**Background**
Event organisers and technology museums hire ride-on machines that draw a crowd. They want a one-seat chair that carries its rider on mechanical legs instead of wheels. Visitors should see how the legs work, and the seat should look and feel like a comfortable reclining armchair with a technical, armoured style.

**Goals**
- Carry a 100 kg rider. Stay upright and undamaged with 1,000 N on the seat's front edge, or 1,000 N on the back at mid height.
- Walk at 0.2 m/s or more, forwards and backwards, and turn on the spot.
- Step over door sills 15 mm high.
- Recline by at least 30 degrees, turn the seat at least 30 degrees each way, and support the rider's legs.
- Walk for half an hour on one charge.
- Stand still when power is lost. The rider can stop it by hand at any recline.

**Constraints**
- Dry, level indoor floors, with an attendant present.
- Passes an 800 mm clear doorway with the seat facing ahead. No longer than 1.1 m with the back upright.
- Seat top no higher than 620 mm, so that a rider gets on without a step.
- 50 kg empty, for two people to lift into a van.
- 24 V supply, 400 W of drive power in all.
- Ten chairs a year, made to order. This is a premium product: function and looks come before cost, but ten chairs must carry any tooling.
- The maker is a small builder of special machines. It has machining, sheet-metal, welding, printing, woodworking and upholstery benches. Local suppliers cast, mould, form, cut, coat and assemble electronics, and catalogue parts arrive within days.

**Design reasoning**

## What the rider does to it

I allow 57 kg for the chair, so rider and chair weigh about 157 kg, or 1,540 N. Four feet share that at 385 N each. On an uneven floor two diagonal feet may take 770 N each.

The hard case is a rider on the seat's front edge, about 350 mm ahead of the swivel. That makes 350 N m and tries to tip the chair forwards.

## How many legs, and what moves them

Each linkage leg is a Jansen type driven by one 22.5 mm crank. I compare the options with 1,000 N at the seat's front edge, 311 mm ahead of the frame's middle. The chair's own 560 N is taken at the middle, which is cautious because back and battery sit behind it.

| Option | At the limits | Result |
|---|---|---|
| Four legs with driven joints | Three feet carry 513 N each; at 100 mm reach that is 51 N m a joint, plus balance control | Too many drives |
| Eight linkage legs, a pair per corner | A foot stands for half a turn, up to 118 mm from its crank. Support ends at 177 mm: 134 N m tips, 99 holds. 202 mm a turn | Tips |
| Sixteen linkage legs, two pairs per corner | A foot stands for a quarter turn, up to 82 mm from its crank. Support ends at 213 mm: 98 N m tips, 119 holds. 260 mm a turn | Chosen |

The two throws of each crankshaft stand 180 degrees apart. Four quarter-turn steps of 65 mm give 260 mm a turn, or 0.26 m/s at 60 rpm. The roller lifts about 23 mm and the frame bobs a little over 2 mm.

## Keeping four feet in one plane

Front and rear cranks must stay in phase, or the standing feet leave a common plane. A motor at each corner would need electronic phasing. One motor per side, chained to both cranks at 1:1, holds the phase mechanically, and the chair steers by the difference between its sides.

Turning makes the feet skid. Per radian of crank each side travels 41 mm, the chair yaws 0.17 rad, and feet 295 mm from the middle slide 51 mm sideways. At a friction of 0.3 that is 0.3 × 1,540 × 0.051 = 24 J, or 12 N m a side. A 200 W motor at 3,000 rpm through a 50:1 worm at 57% gives 18 N m, with 26 at the current limit. Rubber feet at 0.7 would ask 28, so the rollers are acetal.

At 26 N m on a 19.9 mm pitch radius one chain pulls 1.3 kN; 06B chain breaks at 8.9 kN. The Oldham coupling is rated at 30 N m.

## A rail that is also the chain case

The sprockets reach through windows in the rail's underside, so the upper chain runs lie inside the 50 × 30 × 3 tube. Each crank's sprocket then sits between two bearings, with legs on both sides. A chain beside the rail would lengthen the crank's overhang.

The price is a cut floor. With the rider on the front edge a rail sees about 160 N m where the nut plate under its roof ends. The section left at the 34 mm window has a modulus of 1,980 mm³, so it bears about 81 MPa before holes and corners add theirs. 6061-T6 yields at about 240.

The crank clusters slide 5 mm each way in slots to tension the chains.

## Carrying the seat between moving legs

A 70 × 15 mm bearer spans the rails, 480 mm apart. The gearboxes hang beneath it and the swivel stands on it, which keeps the seat top at 564 mm. The front-edge load twists each half with 175 N m, about 0.02 rad, and the seat's front dips some 7 mm. A 10 mm bearer would let it dip over 20. In plain bending the middle sags 1.7 mm under 1,000 N; the couplings accept 2 mm of offset.

The swivel spindle is 28 mm steel bored 18: 350 N m over 1,790 mm³ is 196 MPa. A sprung lever latches it every 9 degrees, to 36 each way.

## Recline, with arms that follow

Back, arm, post and seat form a four-bar linkage on each side. A lockable gas spring acts about 45 mm from the hinge upright and 41 at full recline. 1,000 N at the back's mid height, 430 mm above the hinge, asks 9.4 kN of its lock upright and 10.5 near full recline; the lock is rated at 10. A longer lever must relieve it; its length, the spring's stroke and the spring's room above the hub have to be worked out. The 20 × 28 mm spine sees about 410 N m at its root, or about 160 MPa, with more in the fillet there.

The leg rest slides out 250 mm and its pad flips over. The screwed plates and the two dampers on the back are there for looks; the dampers do no work.

## Materials and processes for ten a year

Most pieces are cut straight from drawings. Only the formed back needs moulds of its own.

| Pieces | Material | Process | What it asks of the shape |
|---|---|---|---|
| Rails, cross tubes | 6061-T6; 6063-T6 | Sawn, milled, drilled | Spacers or a nut plate where bolts would crush the tube |
| 96 leg links, side plates, bearer, spine | 7075-T6 | Laser-cut, then reamed, bored or drilled | Flat profiles |
| Crankshafts, pins, spindle | 42CrMo4 | Turned, ground | Seats and journals at separate diameters |
| Foot rollers | Acetal | Turned | A clamped core |
| Seat carriers, latch lever | S355; S235 | Laser-cut, bent | Straight folds |
| Back's trim plates | Stainless 304, some 5052 | Laser-cut, some bent | Straight folds, most of them along the back's creases |
| Back shell and panel | ABS | Thermoformed, routed | 2 degrees of draft on the shell's rim |
| Arms, posts, control box | PETG | Filament printed | A flat face on the bed |
| Seat pan; cushions | Plywood; foam and fabric | Routed; carved and sewn | Room under the foam for tee nuts |

The links are 8 mm thick to give their bushes length against the side load of a turn. All 144 leg bushes are bought, PTFE-lined and grease-free. Gearmotors with brakes, bearings, chains, couplings, battery, gas spring and switches are bought too.

## Power and stopping

The 24 V, 15 Ah battery holds 360 Wh. At 400 W of shaft power and 75% motor efficiency the drives draw 530 W, so it lasts about 40 minutes.

Main switch and stop button ride on the left arm and follow it through the recline. Opening either drops the contactor, cuts the gate drivers and closes the spring-applied brakes. Their cable has slack loops at the swivel, the post's heel and the elbow. No wire runs to a leg. The rider steers with a bought radio handset.

## Putting it together, and taking it apart

1. Fit nut plates, guides and keepers into the rails, then bolt up the frame.
2. Bolt on drive shafts and crank clusters, thread the chains and set the phase.
3. Slide on the legs, bench-built, in pairs.
4. Hang the control box; fit bearer, gearmotors, pedestal and battery cradle.
5. Drop in the seat and screw in the headed pin that retains it. Add back, arms and switches.

An outer leg pair slides off after its end screws. A rear inner pair needs the battery cradle and the gearmotor beside it taken off first, and the left one the control box too. The upholstered panel comes off with its cushions on.

## Against the brief

| Target | Verdict |
|---|---|
| 100 kg rider; no damage from the edge load | Not shown: leg links, pins, bushes and cranks must be worked out for some 1.4 kN on a foot, which 1,000 N on the seat's front corner can bring, and for the side load of a turn, and the rails for the stress at their window corners |
| 1,000 N on seat edge | Upright with the seat ahead: 119 N m holds, 98 tips. Missed with the seat turned 36 degrees: its front corner then stands 367 mm to the side, past the inner feet at 170, where 197 N m tips and 95 holds. Support feet further out must catch it, standing or walking, yet clear sills |
| 1,000 N on back | Missed: a level push on the upright back, some 850 mm above the floor, tips the chair; near full recline the lock bears 10.5 kN against 10 rated, and the load lies about 450 mm behind the frame's middle, past the rear feet, so the chair can tip. A seated rider's balance there is to be tested. Support feet up to 630 mm behind the middle, all that the 1.1 m length allows, must keep it upright with its rider: 850 N m over 1,540 N asks for 552, and the lean until they touch must be added. Empty it asks for 1.5 m, so there the push still tips it: may this load be taken with a rider seated? |
| 0.2 m/s | Met: 0.26 |
| Turn on the spot | 12 of 18 N m at 0.3 friction; to be tested on real floors |
| 15 mm sill | Open: lift peaks at 23 mm, but in each turn a foot moves some 80 mm over the floor at most 11 mm up, and can strike the sill there. The linkage must lift it sooner, or the toe must be shaped to climb; a foot landing on the sill to be tested |
| Recline, swivel, leg support | Met: 35 degrees, 36 each way, sliding pad |
| Half an hour | Met by calculation: 40 minutes |
| Standstill and hand stop | Met: brakes close without power |
| 800 mm doorway | Met before guards and support feet: 693 mm, seat ahead |
| 1.1 m length | Met before support feet: about 940 mm, half of it behind the middle. Those at the rear may add 160 |
| 620 mm seat | Met: 564 mm |
| 50 kg | Missed: about 57 kg, before support feet and guards. May the seat be lifted off, as a second load? |
| 24 V, 400 W | Met: two 200 W motors |
| Tooling over ten chairs | Not costed: the back's moulds must be quoted first |

Weak spots: legs and cranks run unguarded, so the attendant must keep hands and feet away. Clear guards must enclose them, yet pass doorways and sills. Hard feet limit the chair to level floors. The extended leg rest is no step, and a rider's whole weight on one arm could tip the chair. The support feet must hold the arm's load too; the leg rest must give way before it tips the chair, at a load to be worked out.

To the buyer: none of the changes asked for above is in the model that follows; all must be in it before release.

design.py (build123d, millimetres) builds the pieces and their assembly, and ends with product, the parts list, where each made piece names the folder of its shop programs. Its other words: bodies: what moves as one, the first standing still; joins: how the copies of a body hold; joints: a tree, each at 0 in the pose drawn; stops: copies that meet at the end of a range; loops: pins that close a linkage; couples: gears, screws, belts and cables; springs: their two ends; cables: drawn only; order: each copy with the way it comes from, and how far; show: about six seconds of the product at work; carries: the load of its use; yearly: how many are made in a year; spec: the ratings, loads, sizes and flows of such a product; drives: what moves each axis; tools: tool points with their payload; balances: it walks, flies, swims or balances; tolerances: datums, sizes and fits that matter, by piece. Part 1 of 5:

FILE: design.py
"""Walking chair: a reclining seat on sixteen Jansen legs. x points forward, y to the rider's left."""

import math
from collections import defaultdict, namedtuple
from functools import cache

from build123d import *


# ---------------------------------------------------------------- frame
TUBE_W, TUBE_H, TUBE_WALL, TUBE_SPACER_D = 50, 30, 3, 12
RAIL_L, RAIL_Y, RAIL_Z = 736, 240, 190
RAIL_TOP = RAIL_Z + TUBE_H
CROSS_L, CROSS_Z = 2 * RAIL_Y + TUBE_W, RAIL_TOP + TUBE_H
CROSS_TOP = CROSS_Z + TUBE_H
REAR_X, FRONT_X = -217, 195
BOLT_DX, BOLT_DY = 16, 19  # heads and spacers stand over the rail's side walls
SIDE_BOLT_Z = RAIL_Z + 22
WINDOW_L, WINDOW_W, WINDOW_R = 56, 34, 10  # for the sprockets, in the rail's underside
FORK_W, FORK_PLAY = 49.5, 0.06  # between the plates that straddle the rail; its sides are skimmed there
SLIDE_L, SLIDE_W, SLIDE_H, SLIDE_T, SLIDE_SCREW_X = 220, 30, 8, 2, 90  # the chain guides
KEEPER_L, KEEPER_W, KEEPER_T, KEEPER_PITCH = 44, 43.4, 12, 30
BEARER_X, BEARER_W, BEARER_T, BEARER_GAP = -37, 70, 15, 27
BEARER_Z = RAIL_TOP + BEARER_GAP
BEARER_TOP = BEARER_Z + BEARER_T
BEARER_STUD_X, BEARER_STUD_Y, BEARER_STUD_L, BEARER_SCREW_X = (-64, -34), 15, 70, -54
NUT_PLATE_X, NUT_PLATE_SCREW_X = (-72, 10), 4  # inside the rail, as wide and as thick as a keeper
CRADLE_Y, CRADLE_Z, CRADLE_W, CRADLE_H, CRADLE_END = 52, 125, 20, 15, 13
TRAY_X, TRAY_T, TRAY_SCREW_X = (-200, 22), 2, (-185, 8)
TRAY_TOP = CRADLE_Z + CRADLE_H + TRAY_T

# ---------------------------------------------------------------- drive
CHAIN_PITCH, CHAIN_ROLLER, CHAIN_INNER, CHAIN_W, CHAIN_H = 9.525, 6.35, 5.72, 13.5, 8.2  # ISO 606 06B
TEETH, SPROCKET_W, TOOTH_W, SPROCKET_OD, SPROCKET_HUB = 13, 16, 5.3, 43, 26
TOOTH = 360 / TEETH
PITCH_R = CHAIN_PITCH / 2 / math.sin(math.pi / TEETH)
REAR_SPAN, FRONT_SPAN = 29.5, 32.5  # chain pitches between the shafts
CRANK_Z, CRANK_X = 180, (REAR_SPAN + FRONT_SPAN) / 2 * CHAIN_PITCH
DRIVE_X = REAR_SPAN * CHAIN_PITCH - CRANK_X
SHAFT_D, KEY_W, KEYSEAT, KEYWAY = 15, 5, 3, 2.3  # DIN 6885 keys
SEAT_D, SLIP_D, HUB_BORE, KEYSEAT_W = SHAFT_D + 0.01, SHAFT_D - 0.01, SHAFT_D + 0.03, KEY_W - 0.02  # m5 under the bearings, g6, F7, P9
BEARING_D, BEARING_W, BEARING_RACE, BEARING_FIT = 32, 9, 20.4, 0.02  # 6002-2RS-NR C3 in an N7 seat
SNAP_D, SNAP_T, LEAD_IN = 36.7, 1.1, 0.5  # the bearing's snap ring stops on the plate
PLATE_T, PLATE_HALF, PLATE_UP, PLATE_DOWN, PLATE_LOBE, PLATE_BOLT_X, TENSION = 6, 70, 40, 24, 14, 50, 5
PLATE_OUT, BEARING_IN = FORK_W / 2 + PLATE_T, 25
BEARING_OUT = BEARING_IN + BEARING_W
HANGER_W, HANGER_DOWN, HANGER_BOLT_X, TIE_DOWN = 44, 50, 12, 40
SHIM_T, SHIM_D, SPACER_D = 0.5, 19, 18  # the spacers turn close under the rail
WEB_T, WEB_R, WEB_RECESS, SQUARE, SQUARE_L = 12, 14, (18, 4), 12, 7.4
SQUARE_FIT, SQUARE_RELIEF = 0.02, 0.2  # the web is drawn against the bearing's ring, clear of the shaft's shoulder
WEB_IN = BEARING_OUT + SHIM_T
CRANK_KEY_L, DRIVE_KEY_L = SPROCKET_W, 2 * SPROCKET_W
MOTOR_Y, MOTOR_D, MOTOR_UP, MOTOR_L, BRAKE_D, BRAKE_L = 107, 86, 22, 124, 74, 32
GEARBOX_X, GEARBOX_DOWN, GEARBOX_BOLT_X, GEARBOX_BOLT_Y, OUTPUT_D, OUTPUT_L = (-56, 38), 38, (-44, 0), 34, 25, 94
GEARBOX_RIB_X, MOTOR_FLANGE_T, MOTOR_BOLT = (-49, -41, -33), 10, 35
GEARBOX_SCREW_X, MOTOR_STUD_L, MOTOR_STUD_IN = -22, 45, 12
MOTOR_SOCKET, MOTOR_SOCKET_X, MOTOR_SOCKET_DOWN = (22, 24), -168, 48
COUPLING_D, COUPLING_HUB, COUPLING_DISC, COUPLING_TONGUE = 45, 18, 14, (10, 5)
COUPLING_Y = RAIL_Y - WEB_IN - COUPLING_HUB - COUPLING_DISC / 2
DRIVE_SHAFT_IN = COUPLING_Y + COUPLING_DISC / 2 + 0.5
DRIVE_SHAFT_L = RAIL_Y + BEARING_OUT - DRIVE_SHAFT_IN
RIGHT_ANGLE = -25.5
CRANK_ANGLE = {-1: RIGHT_ANGLE, 1: RIGHT_ANGLE + 8 * TOOTH}  # of the outer throws; a side's two cranks are chained in phase, so the four standing feet lie in one plane
DRIVE_ANGLE = RIGHT_ANGLE + 5.5 * TOOTH

# ---------------------------------------------------------------- legs: Jansen's linkage, proportioned for the roller on its toe
# The roller lifts 23, stands level within 2.3 and passes its fellow by 9; lower coupler and inner rocker stay 17 degrees apart
THROW, PIVOT_X, PIVOT_DOWN = 22.5, 66.5, 8.5
UPPER_COUPLER, LOWER_COUPLER, COUPLER_BOW = 81, 97, 9
HIP_UP, HIP_OUT, HIP_SPAN, HIP_BOW = 52.5, 54.5, 70.5, 8
INNER_ROCKER, OUTER_ROCKER, INNER_ROCKER_W = 58.5, 59.5, 14
KNEE_SPAN, SHIN_OUT, SHIN_IN = 56, 102, 74.5
LINK_T, LINK_W, EYE_R, BIG_EYE_R, BLEND_R = 8, 12, 10, 11, 4  # the thickness gives the bushes length for the side load of a turn
FLANGE_T, PLAY, PRESS, RUN = 1, 0.1, 0.03, 0.04
LAYER = LINK_T + FLANGE_T + PLAY
FIRST_LAYER = WEB_IN + WEB_T + FLANGE_T + PLAY
PIN_D, PIN_SEAT, PIN_FLANGE, PIN_HEAD, PIN_THREAD = 10, 12, 18, (14, 2), 11  # bushes to ISO 3547
STUD_D, STUD_SEAT, STUD_FLANGE = 12, 14, 20
STUD_AF, STUD_TAIL, STANDOFF_D = 18, 16, 22
WASHER_D, WASHER_T = 18, 1.6  # ISO 7093, M6
TOE, CHEEK_UP, CHEEK_T, CHEEK_R = (32, 6.5), 26, 3, 8
ROLLER_D, ROLLER_W, CORE_D, FOOT_W, FOOT_HOLE = 25, 21, 12, 22, 5.2

# ---------------------------------------------------------------- electrics
BATTERY_X, BATTERY_W, BATTERY_H = (-415, -75), 90, 90
BATTERY_GRILLE_X, BATTERY_BUTTON_D = (-388, -378, -368), 14
DOCK_T, DOCK_SCREWS = 3, [(x, s * 24) for x in (-402, -95) for s in (-1, 1)]
DOCK_Z = TRAY_TOP + BATTERY_H
STRAP_W, STRAP_T, STRAP_END, STRAP_SCREW_X, STRAP_PLATE = 20, 3, -354, (-342, -318), (52, 32)
BATTERY_FOOT_X, BATTERY_CLIP_X, BATTERY_SOCKET, BATTERY_SOCKET_AT = (-170, -110), -272, (14, 24), (-14, 70)
CLIP_BORE, CLIP_T, CLIP_W, CLIP_REACH = 12, 1, 10, 12
FUSE_AT, FUSE_SIZE, CONTACTOR_AT, CONTACTOR_SIZE, EAR = (-48, 0), (22, 36, 26), (-3, 0), (32, 32, 36), 26
BOX_Y, BOX_Z, BOX_W, BOX_H, BOX_D, BOX_WALL, BOX_POST = 98, 219, 96, 112, 46, 3, 5.5
BOX_BACK_T, BOX_BOLT_X, BOX_BOLT_Y, BOX_LIP = 3, -231, 27, 18
BOX_X = REAR_X - TUBE_W / 2 - 2 * BOX_BACK_T
PANE_T, BEZEL_T, BEZEL_W, LAMP_AT, LID_T, LID_RIM = 2, 3, 11, (36, 33), 1, 4
BLADE, BLADE_PLUG, FUSE_BLADES = (1.2, 9.5, 11), (6, 13, 18), [(1, -1), (1, 1), (-1, 1)]
CONTACTOR_BLADES = FUSE_BLADES + [(-1, -1)]
BOX_FLOOR, COMB_UP, COMB_W, COMB_SCREW_X, COMB_SEAT = 9, 36, 74, 32.5, 6.5  # the floor parts along its cables
WAYS = {"left motor": (-25, 6.5), "left sensor": (-17, 4), "key": (-10, 4.5), "coil": (-3, 4), "minus": (4, 4.4), "plus": (11, 4.4), "right motor": (19, 6.5), "right sensor": (27, 4)}  # place, diameter
BOARD_W, BOARD_H, BOARD_T, BOARD_LIFT, BOARD_HOLES = 76, 92, 1.6, 5, [(x, y) for x in (-33.5, 33.5) for y in (-41.5, 41.5)]
HEAT_PAD_AT, HEAT_PAD = (-11, -4), (48, 18)  # under the bridges
SUPPLY_PLUG, MOTOR_PLUG, SENSOR_PLUG = (24, -12), {-1: (1, 8), 1: (-23, 8)}, {-1: (21.5, -41), 1: (-21.5, -41)}  # on the board
KEY_PLUG, COIL_PLUG, LAMP_PLUG = (-7.5, -41), (6, -41), (33, 30)
ANCHOR_AT, ANCHOR, ANCHOR_SCREW, ANCHOR_UP, LOOM_D = (BEARER_X, -106), (44, 44, 34), 13, 16, 12
SEAT_ANCHOR_AT, LOOM_HOLE, LOOM_SOCKET_D, LOOM_SOCKET_OUT, LOOM_PLUG_L = (-50, -120), (10, 428), 10, 26, 24
LOOM_LOOP, HEEL_LOOP = 45, 70  # how far the cables run on past anchor and clip: slack for the swivel and for the post's swing

# ---------------------------------------------------------------- seat, in its own frame; it stands swivelled
SWIVEL, SWIVEL_RANGE = -9, 40  # the range is each way from straight ahead
PEDESTAL_D, PEDESTAL_FLANGE, PEDESTAL_FLANGE_T, PEDESTAL_BOLT = 46, 70, 10, 20  # a column that carries the rider
SPINDLE_D, SPINDLE_BORE, SWIVEL_SEAT, SWIVEL_BUSH_L, THRUST_D = 28, 18, 32, 18, 38
QUADRANT_T, QUADRANT_D, QUADRANT_R, QUADRANT_OVER, STOP_R, STOP_SLOT = 6, 76, 80, 14, 56, 10.6
NOTCH_PITCH, NOTCH_W, NOTCH_DEEP = 9, 6, 6
LATCH_R, LATCH_W, LATCH_TOOTH, LATCH_TURN, LATCH_SWING = 92, 20, 32, 45, 9  # pivot, width, and degrees to the tooth and to the handle
LATCH_KINK, LATCH_RISE, LATCH_L, LATCH_GRIP, LATCH_TAIL, LATCH_TAB, LATCH_STOP_X = 110, 25, 275, 30, 4, 10, 120
LATCH_SPRING_X, LATCH_SPRING_Z, LATCH_SPRING_D, LATCH_WIRE, LATCH_SPRING_FREE = 140, 14, 13, 1.6, 39  # ahead of the hub, where the tab moves along the spring
HUB_Z, HUB_X, HUB_W, HUB_H, HUB_PRESS = 344, (-52, 128), 40, 30, 0.045
HUB_BOLT_X, HUB_DOWEL_X = (-42, 74), (-25, 25)
DOWEL_D, LONG_DOWEL, SHORT_DOWEL = 8, 50, 30  # pressed into one piece, a close slip in the other
STOP_PIN_D, STOP_PIN_L, LATCH_STOP_OUT = 6, 16, 7
SWIVEL_GAP, SWIVEL_SHOULDER, LATCH_RING_T = 1, 8, 1.5  # the quadrant has 1 of room above and below, the latch 0.5 of end play
LATCH_SPRING_L = LATCH_TAB + HUB_W / 2
SWIVEL_FLANGE = QUADRANT_T + SWIVEL_GAP
PEDESTAL_H = HUB_Z - SWIVEL_FLANGE - BEARER_TOP
SPINDLE_Z = BEARER_TOP + 2
PAN_Z, PAN_T, COVER_T = 450, 15, 1
CARRIER_T, CARRIER_X, CARRIER_WING, WING_WINDOW = 4, (-120, 135), 95, ((-70, 80), (42, 84))
CARRIER_BOLTS = [(x, 75) for x in (-95, 105)]
WALL_HOLE_D, WALL_HOLES = 36, [(x, 398) for x in (-85, -35, 15)]  # lighten the carrier along its neutral axis
HINGE, SPRING_PIN, SPRING_ANCHOR, RECLINE = (-156, 424), (-156, 378), (80, 414), 35
SLEEVE_D, SPRING_D, SPRING_L, SPRING_ROD, SPRING_EYE_W = 12, 28, 140, 10, 38
SEAT_PLAN = [(-168, 0), (-166, 70), (-146, 150), (-120, 218), (-70, 248), (40, 255), (160, 255), (252, 247), (296, 212), (308, 120), (311, 0)]
SEAT_MIDDLE, SEAT_SIDE, SEAT_EDGE = 62, 80, (58, 34)  # the edge's rounding: wide and high
SEAT_TOP = PAN_Z + SEAT_SIDE + SEAT_EDGE[1]
FOAM_VOID, FOAM_VOID_PITCH, FOAM_VOID_X, NUT_RECESS = (75, 58), 95, 82, (22, 6)  # diameter and depth of the pockets in the foam's underside
VENT_D, PAD_VENT_PITCH = 56, 72  # the foam breathes through its board
SEAT_DISH, SEAT_DISH_AT, SEAT_DISH_DEEP = (205, 186), 8, 13
STITCH_X, STITCH_Y, STITCH_DEEP, STITCH_R, PIPING_D, PIPING_ANGLE = (-112, 106), 155, 3, 4, 4, 20
HEM_W, SEAT_STAPLES, PAD_STAPLES = 18, 24, 12
POST_PIVOT, ELBOW, ARM_PIVOT = (102, 507), (153, 660), (-177, 705)
POST_Y, POST_T, POST_R, ARM_PLAY = 270, 24.5, 29, 0.25
POST_OUT = POST_Y + ARM_PLAY + POST_T
ARM_IN, ARM_OUT, ARM_R, BOSS_OUT = 272, 314.75, 29, 291
ARM_TOP = [(-130, 734), (-83, 733), (-25, 725), (48, 720), (108, 708)]
ARM_UNDER = [(-112, 690), (-30, 703), (48, 698), (98, 685)]
ARM_LAID = 45  # the arm is drawn across the printer's bed
ARM_TRIM_END, ARM_TRIM_HOLES = (-28, 714), [((-128, 712), 13), ((-105, 713), 10), ((-82, 714), 8)]
ARM_COVER, ARM_COVER_W, ARM_COVER_T, ARM_COVER_SCREW_X = [(-106, 733), (-76, 731.5), (-25, 724), (48, 719), (106, 708)], 30, 2, (-94, 12, 96)  # its underside
ARM_SEAM, ARM_SEAM_W = [(-25, 719), (48, 714), (106, 703)], 1  # along the outer face; as deep as wide
ARM_BAND, ARM_BAND_DROP = [(111, 706.5), (128, 701)], 22
BOSS_BAND, BOSS_BAND_W, BOSS_BAND_SCREWS = (125, 220), 9, (140, 205)  # degrees from straight ahead
CAP_D, CAP_T, CAP_RIM, CAP_RING, CAP_PRESS = 52, 4.75, 8, (57, 2), 0.1
AXLE_D, AXLE_FOOT = 12, 14  # the arm's axle; its foot stands on the yoke
BRACKET_T, BRACKET_W, BRACKET_IN, BRACKET_BOLT_Y = 6, 50, 170, (184, 220)
POST_CORE_T, POST_CORE_IN, POST_CORE_RIM, HEEL_WASHER_D, HEEL_WASHER_T = 10, 269.75, 5, 44, 1.5
REST_Y, REST_Z, REST_D, REST_X, REST_TRAVEL = 205, 420, 12, (-120, 286), 250
GUIDE_X, GUIDE_L, GUIDE_W, GUIDE_H, GUIDE_SCREW = (140, 242), 20, 45, 40, 14
PLUG_D, PLUG_L = 10, 25  # rubber in each guide, squeezed 1 mm between pan and rod
FLIP_X, FLIP_PIN_D, FLIP_STOP_R, FLIP_DISC_R, KNUCKLE = 278, 8, 15, 23, (40, 40, 25)
PAD_X, PAD_Y, PAD_TOP, PAD_T, PAD_EDGE, PAD_BOARD_T, PAD_ARM_T = (120, 310), 172, 398, 60, 24, 12, 3
PAD_SCREWS = [(x, 146) for x in (165, 245)]
PADDLE_AT, PADDLE_LEAN, PADDLE_SWING, PADDLE_EAR = (-25, -170, 432), 34, 20, 17
POD_AT, POD_LEAN, POD, POD_WALL, POD_PLATE_T = (36, 709), 6, (72, 44, 50), 3, 3  # both switches ride on the left arm, by the hand at any recline
POD_EAR_X, POD_EAR_DOWN, POD_EAR_T = 44, 12, 4  # its screws lie on the arm's middle line
BUTTON_X, BUTTON_DEEP, SWITCH_X, SEAT_CLIP = 14, 28, -18, (LOOM_HOLE[0] + CLIP_REACH, 226)

# ---------------------------------------------------------------- back, in the seat's frame
BACK_LINE = [(430, -228), (765, -266), (948, -327), (1070, -347), (1280, -291)]  # z, x of its middle
BACK_CREASE_R, LUMBAR_R, MIDDLE, WING = 80, 10, 65, 18
SHELL_T, SHELL_DEPTH, SHELL_EDGE, SHELL_DRAFT, PANEL_T = 4.2, 32, 10, 2, 2.8  # sheets of 5 and 3, thinned by forming
SHELL_RIM = [(0, 460), (110, 466), (200, 496), (251, 558), (267, 650), (268, 725), (269, 795), (257, 868), (226, 972), (193, 1048),
             (186, 1096), (185, 1152), (165, 1202), (132, 1235), (70, 1244), (0, 1246)]
RIM_X = -170  # where the rim has these sizes
SPINE_W, SPINE_FOOT, SPINE_TOP, BLOCK_Z, BLOCK_BOLTS = 20, (-226, -188), 1215, (368, 446), [(-203, 381), (-203, 426)]
FILLER_T, BLOCK_T, BLOCK_COVER_T, BLOCK_SCREW_Z = 15, 6, 3, 403
SPINE_ROOT_R = 10  # where the spine's front edge leaves its foot
BLOCK_DOWEL, BLOCK_DOWELS = 40, [(-216, 378), (-216, 436)]  # make the spine and its fillers one block between the cheeks
BLOCK_IN = SPINE_W / 2 + FILLER_T
YOKE_T, YOKE_END, YOKE_DEPTH, YOKE_BRIDGE, YOKE_SLOT = 20, 260, (10, 30), 16, (120, 688, 713)
CLEAT_T, CLEAT_FOOT, CLEAT_H, CLEAT_END, CLEAT_BOLT = 20, 15, 76, 64, 28
YOKE_SCREW_Y, YOKE_DOWEL_Y, YOKE_DOWEL_IN, AXLE_ROOM = (34, 56), 45, 15, 3  # the shell stands clear of the axles as the yoke bends
SCREW_DIMPLE, YOKE_TROUGH, CUSHION_FLAT = (9, 3.6), (19, 20), 4  # radius and depth of the hollows behind the cushions
PANEL_POSTS = {"Lumbar post": [(188, 630), (243, 735)], "Chest post": [(179, 802), (195, 908)], "Shoulder post": [(140, 982)], "Head post": [(124, 1162)]}  # under plate screws
SPINE_SCREW_Z, PANEL_VENT_Z = (592, 738, 1000, 1170), (620, 850, 1020, 1140)
RIB_Z, VERTEBRA_Z = (786, 884), (810, 835, 860, 912)
MAIN_WINDOW = [(0, 944), (42, 942), (88, 893), (108, 847), (138, 826), (158, 790), (156, 756), (120, 766), (0, 772)]
NECK_WINDOW = [(0, 1068), (54, 1068), (56, 1048), (0, 1046)]
EYE_WINDOW = [(0, 676), (40, 666), (84, 622), (0, 612)]
WINDOW_CORNER = 3
TRIM_LIP = 0.4  # what the router leaves of the forming flange
SPINE_SLOT = [(0, 570), (22, 570), (22, 440), (0, 440)]
SIDE_WINDOWS = [[(84, 1014), (97, 1014), (130, 958), (119, 953)], [(168, 716), (185, 716), (175, 655), (148, 678)]]
PLATE_SHEET, HEAD_LIFT, HEAD_FLANGE = 1, 10, 6

# Plates on the back: half or whole outline (y, z), thickness, screws, cut-outs
Trim = namedtuple("Trim", "outline t screws rounds windows slots lift shift", defaults=((), (), (), 0, 0))
TEMPLE = Trim([(134, 1210), (147, 1202), (171, 1158), (173, 1094), (141, 1090), (118, 1052), (113, 1028), (86, 1024), (73, 1060), (94, 1128), (111, 1170)], PLATE_SHEET,
              [(140, 1196), (124, 1162), (162, 1158), (106, 1120), (137, 1102), (164, 1104), (112, 1053), (106, 1036), (89, 1032)], [((143, 1160), 16), ((94, 1050), 13)])
SLOT_BOLTS = [(126, 1000), (152, 965)]
SHOULDER = Trim([(144, 1082), (174, 1086), (181, 1050), (195, 1016), (195, 1004), (208, 974), (216, 970), (245, 876), (236, 860), (185, 902), (187, 931), (175, 942), (139, 962), (113, 1003), (132, 1014), (128, 1031)], PLATE_SHEET,
                [(150, 1050), (172, 1044), (138, 1030), (185, 1015), (168, 970), (199, 970), (220, 924), (195, 908), (214, 890), (235, 874), (140, 982)], [(p, 4.5) for p in SLOT_BOLTS])
SLOT_BAR = Trim([(115, 1003), (129, 1010), (163, 962), (152, 956), (140, 963)], 2, [], [*SHOULDER.rounds, (SHOULDER.screws[-1], 8)], lift=PLATE_SHEET)
EDGE = Trim([(72, 938), (113, 942), (126, 932), (142, 840), (134, 835), (114, 852), (116, 865), (96, 897)], PLATE_SHEET, [(86, 932), (110, 933), (105, 902), (124, 858)])
FLANK = Trim([(204, 876), (236, 850), (247, 856), (256, 793), (256, 737), (231, 703), (201, 698), (191, 721), (173, 727), (168, 850)], PLATE_SHEET,
             [(204, 864), (178, 848), (240, 842), (179, 802), (246, 800), (183, 738), (243, 735), (206, 708), (226, 712)], [((214, 793), 34)])
HIP = Trim([(202, 690), (232, 694), (240, 670), (255, 653), (233, 546), (167, 492), (150, 532), (131, 533), (131, 545), (155, 550), (181, 614), (177, 629)], PLATE_SHEET,
           [(207, 682), (227, 685), (188, 630), (244, 649), (190, 610), (234, 596), (138, 539), (161, 543), (219, 546), (171, 506)])
VENT = Trim([(0, 1026), (56, 1031), (76, 1012), (102, 972), (94, 955), (42, 954), (0, 962)], PLATE_SHEET, [(14, 1019), (47, 1022), (14, 972), (47, 960), (78, 998), (90, 978), (82, 964)],
            slots=[((10 + 13 * k, 1008), (29 + 13 * k, 972)) for k in range(3)])
# The lumbar plate is parted beside its window, so that each half folds on the brake
LUMBAR = Trim([(0, 608), (92, 620), (166, 620), (168, 612), (150, 570), (124, 552), (36, 540), (30, 576), (0, 576)], PLATE_SHEET, [(156, 611), (48, 552), (140, 576)])
LUMBAR_ARCH = Trim([(0, 716), (38, 702), (128, 668), (164, 632), (166, 620.4), (92, 620.4), (42, 670), (0, 680)], PLATE_SHEET, [(20, 694), (100, 662)])
LUMBAR_CAP = Trim([(0, 760), (120, 755), (156, 740), (160, 712), (138, 676), (40, 708), (0, 722)], 2, [(40, 750), (142, 722)], slots=[((76, 736), (98, 720))])
TIE = Trim([(0, 531), (146, 531), (146, 509), (0, 509)], 2, [(45, 520), (88, 520)])
HEAD = Trim([(0, 1236), (128, 1228), (76, 1076), (0, 1078)], PLATE_SHEET, [(0, 1226), (50, 1226), (88, 1222), (112, 1218), (107, 1197), (99, 1174), (78, 1126), (0, 1092), (32, 1092)],
            windows=[[(0, 1128), (20, 1128), (20, 1116), (0, 1116)]], lift=HEAD_LIFT)
HATCH = Trim([(0, 1206), (58, 1206), (58, 1180), (53, 1177), (50, 1148), (0, 1148)], 3, [(12, 1198), (50, 1198), (46, 1180), (42, 1156), (20, 1156)], lift=HEAD_LIFT + PLATE_SHEET)
RIBS = [Trim([(0, z + 6), (MIDDLE - 8, z + 6), (reach, z + 6), (reach, z - 6), (MIDDLE - 8, z - 6), (0, z - 6)], 2, [], shift=SHELL_T + 3) for z, reach in zip(RIB_Z, (172, 108))]
STRUT_FOOT, STRUT_EYE_Z, STRUT_HEAD_Z = (134, 520), 814, (904, 930)
STRUT_D, STRUT_ROD, STRUT_EYE_T, STRUT_LOW_POST, STRUT_TOP_POST = 28, 10, 10, 22, 30
BACK_CUSHION = ([(576, 205, 22), (604, 232, 36), (650, 246, 50), (730, 250, 58), (800, 248, 50), (870, 235, 42), (970, 204, 40), (1005, 186, 33), (1028, 160, 22)], 2.7)  # z, half width, thickness; fullness
HEAD_CUSHION = ([(1030, 150, 22), (1056, 171, 36), (1100, 175, 48), (1150, 175, 52), (1200, 155, 47), (1226, 130, 36), (1240, 106, 24), (1247, 80, 14)], 3.2)

PITCH = {3: 0.5, 4: 0.7, 5: 0.8, 6: 1, 8: 1.25, 10: 1.5, 12: 1.5, 16: 1}
X, Y, Z = Vector(1, 0, 0), Vector(0, 1, 0), Vector(0, 0, 1)
BASE, TOP = (Align.CENTER, Align.CENTER, Align.MIN), (Align.CENTER, Align.CENTER, Align.MAX)
BOTH, OVER = (-1, 1), Rot(180, 0, 0)


# ================================================================ features
# A drilled hole: mouth, direction, diameter, depth. kind: "drill", "flat" (flat-bottomed), "ream", "tap" (through) or "blind tap"; sink: a countersink's diameter; blind: it ends in the drill's point
Bore = namedtuple("Bore", "at along d depth kind sink blind", defaults=("drill", 0, False))
# Sheet before bending; each bend is (from, to, angle, inner radius), and what lies left of it stays
Blank = namedtuple("Blank", "face t base bends")


def toward(point, direction):
    """A place whose z axis runs along direction."""
    return Plane(origin=point, z_dir=direction).location


def polar(radius, angle):
    return Vector(radius * math.cos(math.radians(angle)), radius * math.sin(math.radians(angle)))


def heading(a, b):
    return math.degrees(math.atan2(b.Y - a.Y, b.X - a.X))


def meet(a, ra, b, rb, hand=1):
    """Where two links from a and b meet, left (1) or right (-1) of the line from a to b."""
    a, b = Vector(a), Vector(b)
    span = (b - a).length
    return a + polar(ra, heading(a, b) + hand * math.degrees(math.acos((ra**2 + span**2 - rb**2) / (2 * ra * span))))


def whole(half):
    """An outline that starts and ends on its line of symmetry, with its mirror image."""
    ends = [p for p, q in ((half[0], half[1]), (half[-1], half[-2])) if p[1] == q[1]]
    return [p for p in half if p not in ends] + [(-u, v) for u, v in half[-2:0:-1]]


def outline(points, radius=0):
    """A face through these corners, which are rounded."""
    with BuildSketch() as sketch:
        points = [Vector(p) for p in points]
        turn = sum(a.cross(b).Z for a, b in zip(points, points[1:] + points[:1]))
        Polygon(*(points if turn > 0 else points[::-1]), align=None)
        if radius:
            fillet(sketch.vertices(), radius)
    return sketch.sketch


def corners(shape):
    """The vertices of a sketch at which its edges are not tangent."""
    found = []
    for vertex in shape.vertices():
        ways = [e.tangent_at(t) for e in shape.edges() for t in (0, 1) if (e.position_at(t) - Vector(vertex)).length < 1e-4]
        if len(ways) == 2 and ways[0].cross(ways[1]).length > 0.03:
            found.append(vertex)
    return found


def drills(holes):
    """What a list of holes takes away. A blind thread's core hole runs three pitches further."""
    cuts = []
    for hole in holes:
        r, depth = hole.d / 2, hole.depth
        lead = 0 if hole.kind == "blind tap" else 1
        profile = [(0, -lead), (r, -lead), (r, depth)]
        if hole.sink:
            profile[:2] = [(0, -1), (hole.sink / 2, -1), (hole.sink / 2, 0), (r, hole.sink / 2 - r)]
        if hole.kind == "blind tap":
            core, end = r - PITCH[hole.d] / 2, depth + 3 * PITCH[hole.d]
            profile += [(core, depth), (core, end), (0, end + 0.6 * core)]
        else:
            profile += [(0, depth + 0.6 * r * hole.blind)]
        cuts.append(toward(hole.at, hole.along) * turned(tuple(profile)))
    return cuts


@cache
def turned(profile):
    """A profile of (radius, z), revolved about z."""
    with BuildPart() as part:
        with BuildSketch(Plane.XZ):
            add(outline(profile))
        revolve(axis=Axis.Z)
    return part.part


def lathed(profile, holes=()):
    with BuildPart() as part:
        add(turned(tuple(profile)))
        if holes:
            add(drills(holes), mode=Mode.SUBTRACT)
    return part.part


def ring(bore, outside, length, edge=0.3):
    """The profile of a spacer."""
    r, big = bore / 2, outside / 2
    return [(r, 0), (big - edge, 0), (big, edge), (big, length - edge), (big - edge, length), (r, length)] if edge else [(r, 0), (big, 0), (big, length), (r, length)]


def plate(face, t, holes=()):
    with BuildPart() as part:
        extrude(face, t, dir=Z)
        if holes:
            add(drills(holes), mode=Mode.SUBTRACT)
    return part.part


def down(points, top, d, kind="drill", depth=None):
    """Holes from a piece's top face."""
    return [Bore((p[0], p[1], top), -Z, d, depth or top, kind) for p in map(tuple, points)]


def allowance(angle, radius, t):
    k = 0.38 if radius <= t else 0.43 if radius <= 3 * t else 0.5
    return math.radians(abs(angle)) * (radius + k * t)


def bent(blank, holes=()):
    """Folds a blank along its bends; a positive angle folds up."""
    t, zones = blank.t, []
    for a, b, angle, radius in blank.bends:
        a, b = Vector(a), Vector(b)
        frame = Plane(origin=a, x_dir=(b - a).normalized().cross(Z), z_dir=Z).location
        wide = allowance(angle, radius, t)
        zones.append((frame, wide, angle, radius, frame * Pos(0, (b - a).length / 2) * Face.make_rect(wide, (b - a).length)))
    flats = list(blank.face.cut(*[zone[4] for zone in zones]).faces())
    flats.sort(key=lambda f: f.distance_to(Vector(blank.base)))
    todo, solids = [(flats.pop(0), Location())], []
    while todo:
        face, place = todo.pop(0)
        solids.append(place * Solid.extrude(face, Z * t))
        for zone in list(zones):
            frame, wide, angle, radius, strip = zone
            if strip.distance_to(face) > 1e-4:
                continue
            zones.remove(zone)
            height = radius + t if angle > 0 else -radius
            swing = lambda share: Pos(-wide / 2, 0, height) * Rot(0, -angle * share, 0) * Pos(0, 0, -height)
            for patch in (blank.face & strip).faces():
                spots = [Vector(v) for v in (frame.inverse() * patch).vertices()]
                near, far = ([f(p.Y for p in spots if abs(p.X - x) < 1e-4) for f in (min, max)] for x in (-wide / 2, wide / 2))
                cuts = []
                for share in (0, 0.25, 0.5, 0.75, 1):
                    y0, y1 = (u + (v - u) * share for u, v in zip(near, far))
                    cuts.append(swing(share) * Wire.make_polygon([(0, y0, 0), (0, y1, 0), (0, y1, t), (0, y0, t)]))
                square = max(abs(u - v) for u, v in zip(near, far)) < 1e-5
                solids.append(place * frame * (Solid.revolve(Face(cuts[0]), abs(angle), Axis((-wide / 2, 0, height), -Y * angle)) if square else Solid.make_loft(cuts)))
            beyond = place * frame * swing(1) * Pos(-wide / 2, 0, 0) * frame.inverse()
            todo += [(other, beyond) for other in flats if strip.distance_to(other) < 1e-4]
            flats = [other for other in flats if strip.distance_to(other) >= 1e-4]
    with BuildPart() as part:
        add(solids[0].fuse(*solids[1:], tol=1e-4))
        if holes:
            add(drills(holes), mode=Mode.SUBTRACT)
    return part.part


def cut_out(face, holes, d):
    """A sketch with plain round holes."""
    with BuildSketch() as sketch:
        add(face)
        with Locations(*holes):
            Circle(d / 2, mode=Mode.SUBTRACT)
    return sketch.sketch


# ================================================================ standard parts
def make_screw(standard, d, length):
    """Cap, button, countersunk and tapping screws."""
    r, tip = d / 2, 0.6 * PITCH.get(d, 0)
    shank = [(0, -length), (r - tip, -length), (r, tip - length)]
    if standard == "ISO4762":
        head = {3: 5.5, 4: 7, 5: 8.5, 6: 10, 8: 13}[d] / 2
        profile, top, key = shank + [(r, 0), (head, 0), (head, 0.9 * d), (head - 0.1 * d, d), (0, d)], d, 0.8 * d
    elif standard == "ISO7380":
        head, top, key = {3: 5.7, 4: 7.6, 5: 9.5, 6: 10.5, 8: 14}[d] / 2, 0.55 * d, 0.62 * d
        profile = shank + [(r, 0), (head, 0), (head, 0.15 * top), (0.85 * head, 0.55 * top), (0.45 * head, top), (0, top)]
    elif standard == "ISO10642":
        profile, top, key = shank + [(r, -0.62 * d), (1.12 * d, 0), (0, 0)], 0, 0.65 * d
    else:
        head, top, key = 0.945 * d, 0.83 * d, 0
        profile = [(0, -length), (0.1 * d, -length), (r, 0.8 * d - length), (r, 0), (head, 0), (head, 0.55 * top), (0.68 * head, top), (0, top)]
    with BuildPart() as part:
        add(turned(tuple(profile)))
        with BuildSketch(Plane.XY.offset(top)):
            if key:
                RegularPolygon(key / 2, 6, major_radius=False)
            else:
                Rectangle(d, 0.22 * d)
                Rectangle(0.22 * d, d)
        extrude(amount=-0.35 * d, mode=Mode.SUBTRACT)
    return part.part


def make_nut(standard, d):
    flats = {3: 5.5, 4: 7, 5: 8, 6: 10, 8: 13, 10: 16}[d]
    high = {3: 2.4, 4: 3.2, 5: 4.7, 6: 5.2, 8: 6.8, 10: 8.4}[d]
    with BuildPart() as part:
        with BuildSketch():
            RegularPolygon(flats / 2, 6, major_radius=False)
        extrude(amount=high)
        if standard == "ISO10511":
            with Locations((0, 0, high)):
                Cone(0.47 * flats, 0.4 * flats, {4: 1.8, 5: 1.5, 6: 1.8, 8: 2.4}[d], align=BASE)
        Cylinder(d / 2, 4 * d, mode=Mode.SUBTRACT)
    return part.part


def make_shoulder_screw(d, shoulder, thread, thread_l):
    """Class 12.9, bought by shoulder and thread length; the origin is where the shoulder bears."""
    head, high = {8: (13, 5.5), 10: (16, 4)}[d]
    r = (d - RUN) / 2
    with BuildPart() as part:
        add(turned(((0, -thread_l), (thread / 2 - 0.6, -thread_l), (thread / 2, 0.6 - thread_l), (thread / 2, 0), (r, 0), (r, shoulder),
                    (head / 2, shoulder), (head / 2, shoulder + high - 0.5), (head / 2 - 0.5, shoulder + high), (0, shoulder + high))))
        with BuildSketch(Plane.XY.offset(shoulder + high)):
            RegularPolygon(d / 4, 6, major_radius=False)
        extrude(amount=-3, mode=Mode.SUBTRACT)
    return part.part


def make_ring(bore, outside, length):
    """Washers and the rings of a bearing, whose balls and seals are left out"""
    return lathed(ring(bore, outside, length, 0))


def make_rod(d, length):
    with BuildPart() as part:
        Cylinder(d / 2, length, align=TOP)
    return part.part


def make_dowel(d, length):
    return lathed([(0, 0), (d / 2 - 0.4, 0), (d / 2, 0.4), (d / 2, length - 0.4), (d / 2 - 0.4, length), (0, length)])


def make_key(length):
    with BuildPart() as part:
        Box(length, KEY_W, KEY_W, align=BASE)
    return part.part


def make_set_screw(d, length):
    with BuildPart() as part:
        add(turned(((0, -length), (d / 3, -length), (d / 2, d / 6 - length), (d / 2, 0), (0, 0))))
        with BuildSketch():
            RegularPolygon(d / 4, 6, major_radius=False)
        extrude(amount=-d / 2, mode=Mode.SUBTRACT)
    return part.part


def make_web_screw():
    """A button head with a flange."""
    with BuildPart() as part:
        add(make_screw("ISO7380", 8, 20))
        Cylinder(8.7, 1.4, align=BASE)
    return part.part


def make_tee_nut():
    """Its four prongs are left out"""
    return lathed([(3, -12), (3.75, -12), (3.75, 0), (9.5, 0), (9.5, 1.2), (3, 1.2)])


def make_grommet():
    return lathed([(2.5, -5), (4.5, -5), (5, -4), (5, 0), (7, 0), (7, 1.5), (2.5, 1.5)])


def plug_nose(length, width):
    """One corner is cut off, so that it enters one way only."""
    with BuildPart() as part:
        with BuildSketch() as sketch:
            Rectangle(length - 5, width - 5)
            chamfer(sketch.vertices().sort_by_distance((length, width))[0], 3)
        extrude(amount=-6)
    return part.part


def make_plug(length, width, height):
    """Its contacts are left out"""
    with BuildPart() as part:
        with BuildSketch():
            RectangleRounded(length, width, 2)
        extrude(amount=height)
        add(plug_nose(length, width))
    return part.part


def make_blade_plug():
    with BuildPart() as part:
        Box(*BLADE_PLUG, align=BASE)
        Box(*BLADE, align=BASE, mode=Mode.SUBTRACT)
    return part.part


def make_loom_socket():
    return lathed([(0, -18), (LOOM_SOCKET_D / 2, -18), (LOOM_SOCKET_D / 2, 0), (3.5, 0), (3.5, -6), (0, -6)])


def make_loom_plug():
    return lathed([(0, -6), (3.5, -6), (3.5, 0), (7, 0), (7, 14), (4, LOOM_PLUG_L), (0, LOOM_PLUG_L)])


def make_cable_clip():
    """The cables run along x, beside its screw."""
    with BuildPart() as part:
        with BuildSketch(Plane.YZ):
            add(box_face(-CLIP_W / 2, CLIP_REACH, 0, CLIP_T))
            with Locations((CLIP_REACH, CLIP_BORE / 2 + CLIP_T)):
                RectangleRounded(CLIP_BORE + 2 * CLIP_T, CLIP_BORE + 2 * CLIP_T, 5 + CLIP_T)
                RectangleRounded(CLIP_BORE, CLIP_BORE, 5, mode=Mode.SUBTRACT)
        extrude(amount=CLIP_W / 2, both=True)
        Cylinder(2.65, 4 * CLIP_T, mode=Mode.SUBTRACT)
    return part.part


def make_staple():
    with BuildPart() as part:
        with BuildSketch(Plane.XZ):
            add(box_face(-5, 5, -8, 0.5))
            add(box_face(-4.5, 4.5, -8, 0), mode=Mode.SUBTRACT)
        extrude(amount=0.6, both=True)
    return part.part


def make_lamp():
    with BuildPart() as part:
        add(turned(((0, 0), (2.9, 0), (2.9, 1), (2.5, 1), (2.5, 6.1), (1.8, 7.9), (0, 8.6))))
        Box(3, 0.5, 4, align=TOP)
    return part.part


def make_main_switch():
    with BuildPart() as part:
        Box(19, 12.7, 11, align=TOP)
        with GridLocations(7, 0, 2, 1):
            Box(0.8, 4.8, 17.1, align=TOP)
        Box(21, 15, 2, align=BASE)
        with BuildSketch(Plane.XZ):
            add(outline([(-8.3, 2), (8.3, 2), (8.3, 5.09), (-8.3, 3.08)]))
        extrude(amount=5, both=True)
    return part.part


# ================================================================ frame
def pattern(x, y, dx, dy):
    return [(x + i * dx, y + j * dy) for i in BOTH for j in BOTH]


def tube(length):
    with BuildPart() as part:
        with BuildSketch(Plane.YZ):
            with Locations((0, TUBE_H / 2)):
                Rectangle(TUBE_W, TUBE_H)
                Rectangle(TUBE_W - 2 * TUBE_WALL, TUBE_H - 2 * TUBE_WALL, mode=Mode.SUBTRACT)
        extrude(amount=length / 2, both=True)
    return part.part


CORNER_BOLTS = [p for x in (REAR_X, FRONT_X) for p in pattern(x, 0, BOLT_DX, BOLT_DY)]
BEARER_STUDS = [(x, s * BEARER_STUD_Y) for x in BEARER_STUD_X for s in BOTH]
BEARER_POSTS = BEARER_STUDS + [(BEARER_SCREW_X, 0)]
NUT_PLATE_SCREWS = [(NUT_PLATE_SCREW_X, s * BEARER_STUD_Y) for s in BOTH]
KEEPER_SCREWS = pattern(0, 0, KEEPER_PITCH / 2, KEEPER_PITCH / 2)
# Each shaft's station: its place, its window's length, and how far the sides are skimmed; the clusters slide to take up the chains
STATIONS = [(DRIVE_X, WINDOW_L, HANGER_W + 4)] + [(e * CRANK_X, WINDOW_L + 2 * TENSION, 2 * (PLATE_HALF + TENSION)) for e in BOTH]
SLIDE_X = {e: (DRIVE_X + e * (CRANK_X - TENSION)) / 2 for e in BOTH}
SLIDE_SCREWS = [(s * SLIDE_SCREW_X, -SPROCKET_W / 2) for s in BOTH]
ROOF_SCREWS = [(e * CRANK_X + x, y) for e in BOTH for x, y in KEEPER_SCREWS] + NUT_PLATE_SCREWS
RAIL_HOLES = (down(CORNER_BOLTS, TUBE_H, 5.5) + down(BEARER_POSTS, TUBE_H, 6.6, depth=TUBE_WALL + 1) + down(ROOF_SCREWS, TUBE_H, 4.5, depth=TUBE_WALL + 1)
              + [Bore((SLIDE_X[e] + x, e * y, 0), Z, 4.5, TUBE_WALL + 1) for e in BOTH for x, y in SLIDE_SCREWS]
              + [Bore((x + s * dx, -TUBE_W / 2, SIDE_BOLT_Z - RAIL_Z), Y, d, TUBE_W) for x, dx, d in ((-CRANK_X, PLATE_BOLT_X, 6.2), (CRANK_X, PLATE_BOLT_X, 6.2), (DRIVE_X, HANGER_BOLT_X, 5.2)) for s in BOTH])
RISER_HOLES = down(pattern(0, 0, BOLT_DX, BOLT_DY), TUBE_H, 5.5)


def spaced(points, d):
    """A bolt's hole in the tube's top, and its spacer's in the floor."""
    return down(points, TUBE_H, d, depth=TUBE_WALL + 1) + [Bore((x, y, 0), Z, TUBE_SPACER_D + 0.2, TUBE_WALL + 1) for x, y in points]


FRONT_CROSS_HOLES = down([p for s in BOTH for p in pattern(s * RAIL_Y, 0, BOLT_DY, BOLT_DX)], TUBE_H, 5.5) + spaced([(s * CRADLE_Y, 0) for s in BOTH], 6.6)
REAR_CROSS_HOLES = FRONT_CROSS_HOLES + spaced([(0, 0)], 6.6) + spaced([(BOX_Y + s * BOX_BOLT_Y, REAR_X - BOX_BOLT_X) for s in BOTH], 6.6)


def make_rail():
    with BuildPart() as part:
        add(tube(RAIL_L))
        with BuildSketch():
            for x, window, _ in STATIONS:
                with Locations((x, 0)):
                    RectangleRounded(window, WINDOW_W, WINDOW_R)
        extrude(amount=TUBE_WALL, mode=Mode.SUBTRACT)
        with BuildSketch():
            add([box_face(x - skim / 2, x + skim / 2, s * (FORK_W - FORK_PLAY) / 2, s * TUBE_W) for x, _, skim in STATIONS for s in BOTH])
        extrude(amount=TUBE_H, mode=Mode.SUBTRACT)
        add(drills(RAIL_HOLES), mode=Mode.SUBTRACT)
    return part.part


def drilled_tube(length, holes):
    with BuildPart() as part:
        add(tube(length))
        add(drills(holes), mode=Mode.SUBTRACT)
    return part.part


def make_riser():
    return drilled_tube(TUBE_W, RISER_HOLES)


def make_front_cross_tube():
    return drilled_tube(CROSS_L, FRONT_CROSS_HOLES)


def make_rear_cross_tube():
    return drilled_tube(CROSS_L, REAR_CROSS_HOLES)


TUBE_SPACER = ring(6.6, TUBE_SPACER_D, TUBE_H - TUBE_WALL)


def make_tube_spacer():
    """Goes up its bolt through a hole in the tube's floor, and keeps the nut from crushing the tube"""
    return lathed(TUBE_SPACER)


SLIDE_HOLES = down(SLIDE_SCREWS, SLIDE_H, 4, "tap")


def make_chain_guide():
    """The chain's upper run slides in its rebate, clear of the rail's floor"""
    with BuildPart() as part:
        with BuildSketch(Plane.XZ):
            Trapezoid(SLIDE_L, SLIDE_H, 45, align=(Align.CENTER, Align.MIN))
        extrude(amount=SLIDE_W / 2, both=True)
        with Locations((0, 0, SLIDE_T)):
            Box(SLIDE_L, SLIDE_W, SLIDE_H, align=(Align.CENTER, Align.MIN, Align.MIN), mode=Mode.SUBTRACT)
        add(drills(SLIDE_HOLES), mode=Mode.SUBTRACT)
    return part.part


KEEPER_HOLES = down(KEEPER_SCREWS, KEEPER_T, 4, "tap")


def keeper_face():
    """Keeps the chain on its sprocket"""
    return outline(pattern(0, 0, KEEPER_L / 2, KEEPER_W / 2)[:2] + pattern(0, 0, KEEPER_L / 2, KEEPER_W / 2)[:1:-1], 2)


def make_chain_keeper():
    return plate(keeper_face(), KEEPER_T, KEEPER_HOLES)


KEEPER_UP = TUBE_H - TUBE_WALL - KEEPER_T
NUT_PLATE_HOLES = (down(BEARER_POSTS, KEEPER_T, 6, "tap") + down(NUT_PLATE_SCREWS, KEEPER_T, 4, "tap")
                   + [Bore((DRIVE_X + s * HANGER_BOLT_X, -KEEPER_W / 2, SIDE_BOLT_Z - RAIL_Z - KEEPER_UP), Y, 5.8, KEEPER_W) for s in BOTH])


def make_nut_plate():
    """The bearer's studs clamp the rail's roof against it, so that no bolt squeezes the hollow tube and the seat's moment passes into the side walls"""
    return plate(box_face(*NUT_PLATE_X, -KEEPER_W / 2, KEEPER_W / 2, 2), KEEPER_T, NUT_PLATE_HOLES)

GEARBOX_BOLTS = [(x, s * GEARBOX_BOLT_Y) for x in GEARBOX_BOLT_X for s in BOTH]
GEARBOX_TAPS = GEARBOX_BOLTS + [(GEARBOX_SCREW_X, s * GEARBOX_BOLT_Y) for s in BOTH]
MOTOR_STUDS = {s: [(DRIVE_X + x, s * MOTOR_Y + y) for x, y in GEARBOX_BOLTS] for s in BOTH}
MOTOR_SCREW = {s: (DRIVE_X + GEARBOX_SCREW_X, s * (MOTOR_Y - GEARBOX_BOLT_Y)) for s in BOTH}
PEDESTAL_BOLTS = pattern(0, 0, PEDESTAL_BOLT, PEDESTAL_BOLT)
ANCHOR_SCREWS = [(ANCHOR_AT[0], ANCHOR_AT[1] + s * ANCHOR_SCREW) for s in BOTH]
BEARER_HOLES = (down([(x, s * RAIL_Y + y) for s in BOTH for x, y in BEARER_POSTS] + [p for s in BOTH for p in (*MOTOR_STUDS[s], MOTOR_SCREW[s])], BEARER_T, 6.6)
                + down([(BEARER_X + x, y) for x, y in PEDESTAL_BOLTS], BEARER_T, 6.6) + down(ANCHOR_SCREWS, BEARER_T, 4, "tap"))


def box_face(x0, x1, y0, y1, radius=0):
    return outline([(x0, y0), (x1, y0), (x1, y1), (x0, y1)], radius)


def bearer_face():
    return box_face(BEARER_X - BEARER_W / 2, BEARER_X + BEARER_W / 2, -CROSS_L / 2, CROSS_L / 2, 2)


def make_bearer():
    return plate(bearer_face(), BEARER_T, BEARER_HOLES)


BEARER_SPACER, HANGER_TIE = ring(6.6, TUBE_SPACER_D, BEARER_GAP), ring(5.5, 10, FORK_W)


def make_bearer_spacer():
    return lathed(BEARER_SPACER)


def make_hanger_tie():
    return lathed(HANGER_TIE)


CRADLE_X = (REAR_X - CRADLE_END, FRONT_X + CRADLE_END)
CRADLE_HOLES = down([(REAR_X, 0), (FRONT_X, 0)], CRADLE_H, 6.6) + down([(x, 0) for x in TRAY_SCREW_X], CRADLE_H, 4, "tap")


def make_cradle_bar():
    return plate(box_face(*CRADLE_X, -CRADLE_W / 2, CRADLE_W / 2), CRADLE_H, CRADLE_HOLES)


TRAY_SCREWS = [(x, s * CRADLE_Y) for x in TRAY_SCREW_X for s in BOTH]
EAR_SCREWS = [(x, y + s * EAR) for x, y in (FUSE_AT, CONTACTOR_AT) for s in BOTH]


def make_tray():
    """Carries battery, fuse and contactor"""
    half = CRADLE_Y + CRADLE_W / 2
    return plate(cut_out(cut_out(box_face(*TRAY_X, -half, half, 4), TRAY_SCREWS + EAR_SCREWS, 4.5), [(x, 0) for x in BATTERY_FOOT_X], 5.5), TRAY_T)


# ================================================================ drive
PIVOT = Vector(PIVOT_X, -PIVOT_DOWN)
BOLT_UP = SIDE_BOLT_Z - CRANK_Z
BEARING_SEAT = Bore((0, 0, PLATE_T), -Z, BEARING_D - BEARING_FIT, PLATE_T, "ream", BEARING_D + 2 * LEAD_IN)
SIDE_PLATE_HOLES = down([(s * PIVOT_X, -PIVOT_DOWN) for s in BOTH], PLATE_T, 10.1)


def side_plate_face():
    with BuildSketch() as sketch:
        lobe = [(PIVOT_X + PLATE_LOBE, s * PLATE_LOBE / 2 - PIVOT_DOWN) for s in (1, -1)]
        add(outline(whole([(0, PLATE_UP), (PLATE_HALF - 4, PLATE_UP), (PLATE_HALF - 4, RAIL_Z - CRANK_Z), *lobe, (PIVOT_X + 5, -PLATE_DOWN), (0, -PLATE_DOWN)]), 6))
        with Locations(*[(s * PLATE_BOLT_X, BOLT_UP) for s in BOTH]):
            SlotCenterToCenter(2 * TENSION, 6.3, mode=Mode.SUBTRACT)
        with Locations((0, BOLT_UP - 2)):
            SlotOverall(34, 6, mode=Mode.SUBTRACT)
        with Locations(*[(s * 35, -6) for s in BOTH]):
            Circle(7, mode=Mode.SUBTRACT)
    return sketch.sketch


def make_side_plate():
    return plate(side_plate_face(), PLATE_T, [BEARING_SEAT, *SIDE_PLATE_HOLES])


HANGER_HOLES = down([(s * HANGER_BOLT_X, BOLT_UP) for s in BOTH] + [(0, -TIE_DOWN)], PLATE_T, 5.2)


def hanger_face():
    return box_face(-HANGER_W / 2, HANGER_W / 2, -HANGER_DOWN, PLATE_UP, 3)


def make_hanger():
    return plate(hanger_face(), PLATE_T, [BEARING_SEAT, *HANGER_HOLES])


def keyseat(z, length):
    with BuildPart() as part:
        with BuildSketch(Plane.YZ.offset(SHAFT_D / 2 - KEYSEAT)):
            with Locations((0, z)):
                SlotCenterToCenter(length, KEYSEAT_W, rotation=90)
        extrude(amount=KEY_W)
    return part.part


SHAFT_END = WEB_IN + SQUARE_L
CRANKSHAFT = [(0, -SHAFT_END), (SEAT_D / 2 - 0.3, -SHAFT_END), (SEAT_D / 2, 0.3 - SHAFT_END), (SEAT_D / 2, SHAFT_END - 0.3), (SEAT_D / 2 - 0.3, SHAFT_END), (0, SHAFT_END)]
CRANKSHAFT_HOLES = [Bore((0, 0, s * SHAFT_END), -Z * s, 8, 22, "blind tap") for s in BOTH]


def make_crankshaft():
    """Squared at both ends for the webs"""
    with BuildPart() as part:
        add(lathed(CRANKSHAFT, CRANKSHAFT_HOLES))
        for s in BOTH:
            with BuildSketch(Plane.XY.offset(s * SHAFT_END)):
                Circle(SHAFT_D)
                Rectangle(SQUARE - SQUARE_FIT, SQUARE - SQUARE_FIT, mode=Mode.SUBTRACT)
            extrude(amount=-s * (SQUARE_L + SQUARE_RELIEF), mode=Mode.SUBTRACT)
        add(keyseat(SPROCKET_W / 2, CRANK_KEY_L), mode=Mode.SUBTRACT)
    return part.part


DRIVE_SEAT = RAIL_Y - BEARING_OUT - DRIVE_SHAFT_IN  # up to here the coupling slips on
DRIVE_SHAFT = [(0, 0), (SEAT_D / 2 - 0.6, 0), (SLIP_D / 2, 0.6), (SLIP_D / 2, DRIVE_SEAT), (SEAT_D / 2, DRIVE_SEAT), (SEAT_D / 2, DRIVE_SHAFT_L - 0.6), (SEAT_D / 2 - 0.6, DRIVE_SHAFT_L), (0, DRIVE_SHAFT_L)]
DRIVE_KEYS = [(CRANK_KEY_L / 2, CRANK_KEY_L), (RAIL_Y - DRIVE_SHAFT_IN, DRIVE_KEY_L)]


def end_hole(z):
    return [Bore((0, 0, z), -Z, 6, 10, "blind tap")]


def make_drive_shaft():
    with BuildPart() as part:
        add(lathed(DRIVE_SHAFT, end_hole(DRIVE_SHAFT_L)))
        add([keyseat(*key) for key in DRIVE_KEYS], mode=Mode.SUBTRACT)
    return part.part


def make_bearing_outer_ring():
    """It comes with its snap ring."""
    r, stop = BEARING_D / 2, PLATE_OUT - BEARING_IN
    return lathed([(BEARING_RACE / 2 + 0.3, 0), (r, 0), (r, stop), (SNAP_D / 2, stop), (SNAP_D / 2, stop + SNAP_T), (r, stop + SNAP_T), (r, BEARING_W), (BEARING_RACE / 2 + 0.3, BEARING_W)])


SHORT_SPACER, LONG_SPACER = (ring(SHAFT_D + 0.25, SPACER_D, length, 0.2) for length in (BEARING_IN - SPROCKET_W, BEARING_IN))


def make_short_spacer():
    return lathed(SHORT_SPACER)


def make_long_spacer():
    return lathed(LONG_SPACER)


def eye(place, d, t):
    """A reamed seat with a lead-in on both faces."""
    x, y = tuple(place)[:2]
    return [Bore((x, y, t), -Z, d, t, "ream", d + 2 * LEAD_IN), Bore((x, y, 0), Z, d - 1, 1.2, "drill", d + 2 * LEAD_IN)]


WEB_HOLES = eye((THROW, 0), STUD_D, WEB_T) + down([(0, 0)], WEB_T, SQUARE) + down([(0, 0)], WEB_T, WEB_RECESS[0], "flat", WEB_RECESS[1])


def web_face():
    with BuildSketch() as sketch:
        with BuildLine():
            lean = 90 - math.degrees(math.asin((WEB_R - BIG_EYE_R) / THROW))
            big, small = (polar(WEB_R, lean), polar(WEB_R, -lean)), (Vector(THROW, 0) + polar(BIG_EYE_R, lean), Vector(THROW, 0) + polar(BIG_EYE_R, -lean))
            ThreePointArc(big[0], (-WEB_R, 0), big[1])
            Line(big[1], small[1])
            ThreePointArc(small[1], (THROW + BIG_EYE_R, 0), small[0])
            Line(small[0], big[0])
        make_face()
    return sketch.sketch


def make_crank_web():
    with BuildPart() as part:
        add(plate(web_face(), WEB_T, WEB_HOLES))
        Box(SQUARE, SQUARE, WEB_T, align=BASE, mode=Mode.SUBTRACT)
    return part.part


JOURNAL = (STUD_D - RUN) / 2
PIN_END = WEB_T + 4 * LAYER + PLAY
CRANK_PIN = [(0, 0), (STUD_D / 2 - LEAD_IN, 0), ((STUD_D + PRESS) / 2, LEAD_IN), ((STUD_D + PRESS) / 2, WEB_T), (JOURNAL, WEB_T), (JOURNAL, PIN_END - LEAD_IN), (JOURNAL - LEAD_IN, PIN_END), (0, PIN_END)]


def make_crank_pin():
    return lathed(CRANK_PIN, end_hole(PIN_END))


def stud_collar(layer):
    return WEB_IN + WEB_T + layer * LAYER - PLATE_OUT


def stud_end(layer):
    return stud_collar(layer) + 2 * LAYER + PLAY


def stud_profile(layer):
    """A fixed pivot, from hexagon bar: M10 tail, collar and journal."""
    collar, end = stud_collar(layer), stud_end(layer)
    return [(0, -STUD_TAIL), (4, -STUD_TAIL), (5, 1 - STUD_TAIL), (5, -4), (3.9, -4), (3.9, -1.35), (5, -1.35), (5, 0), (0.6 * STUD_AF, 0), (0.6 * STUD_AF, collar), (JOURNAL, collar), (JOURNAL, end - LEAD_IN), (JOURNAL - LEAD_IN, end), (0, end)]


def make_pivot_stud(layer):
    with BuildPart() as part:
        add(lathed(stud_profile(layer), end_hole(stud_end(layer))))
        with BuildSketch():
            RegularPolygon(STUD_AF / 2, 6, major_radius=False)
        extrude(amount=50, both=True, mode=Mode.INTERSECT)
    return part.part


STANDOFF = [(0, 0), (STANDOFF_D / 2 - 0.5, 0), (STANDOFF_D / 2, 0.5), (STANDOFF_D / 2, FORK_W - 0.5), (STANDOFF_D / 2 - 0.5, FORK_W), (0, FORK_W)]
STANDOFF_HOLES = [Bore((0, 0, z), Z * s, 10, 13, "blind tap") for z, s in ((0, 1), (FORK_W, -1))]


def make_standoff():
    return lathed(STANDOFF, STANDOFF_HOLES)


def keyed_bore():
    with BuildSketch() as sketch:
        Circle(HUB_BORE / 2)
        Rectangle(SHAFT_D / 2 + KEYWAY, KEY_W, align=(Align.MIN, Align.CENTER))
    return sketch.sketch


SPROCKET_SIDE = [(HUB_BORE / 2, SPROCKET_W / 2), (SPROCKET_HUB / 2, SPROCKET_W / 2), (SPROCKET_HUB / 2, TOOTH_W / 2), (SPROCKET_OD / 2 - 3, TOOTH_W / 2), (SPROCKET_OD / 2, TOOTH_W / 2 - 0.6)]
SPROCKET = [(r, -z) for r, z in SPROCKET_SIDE] + SPROCKET_SIDE[::-1]
ROLLER_SEAT, FLANK_ANGLE = CHAIN_ROLLER / 2 + 0.04, 35
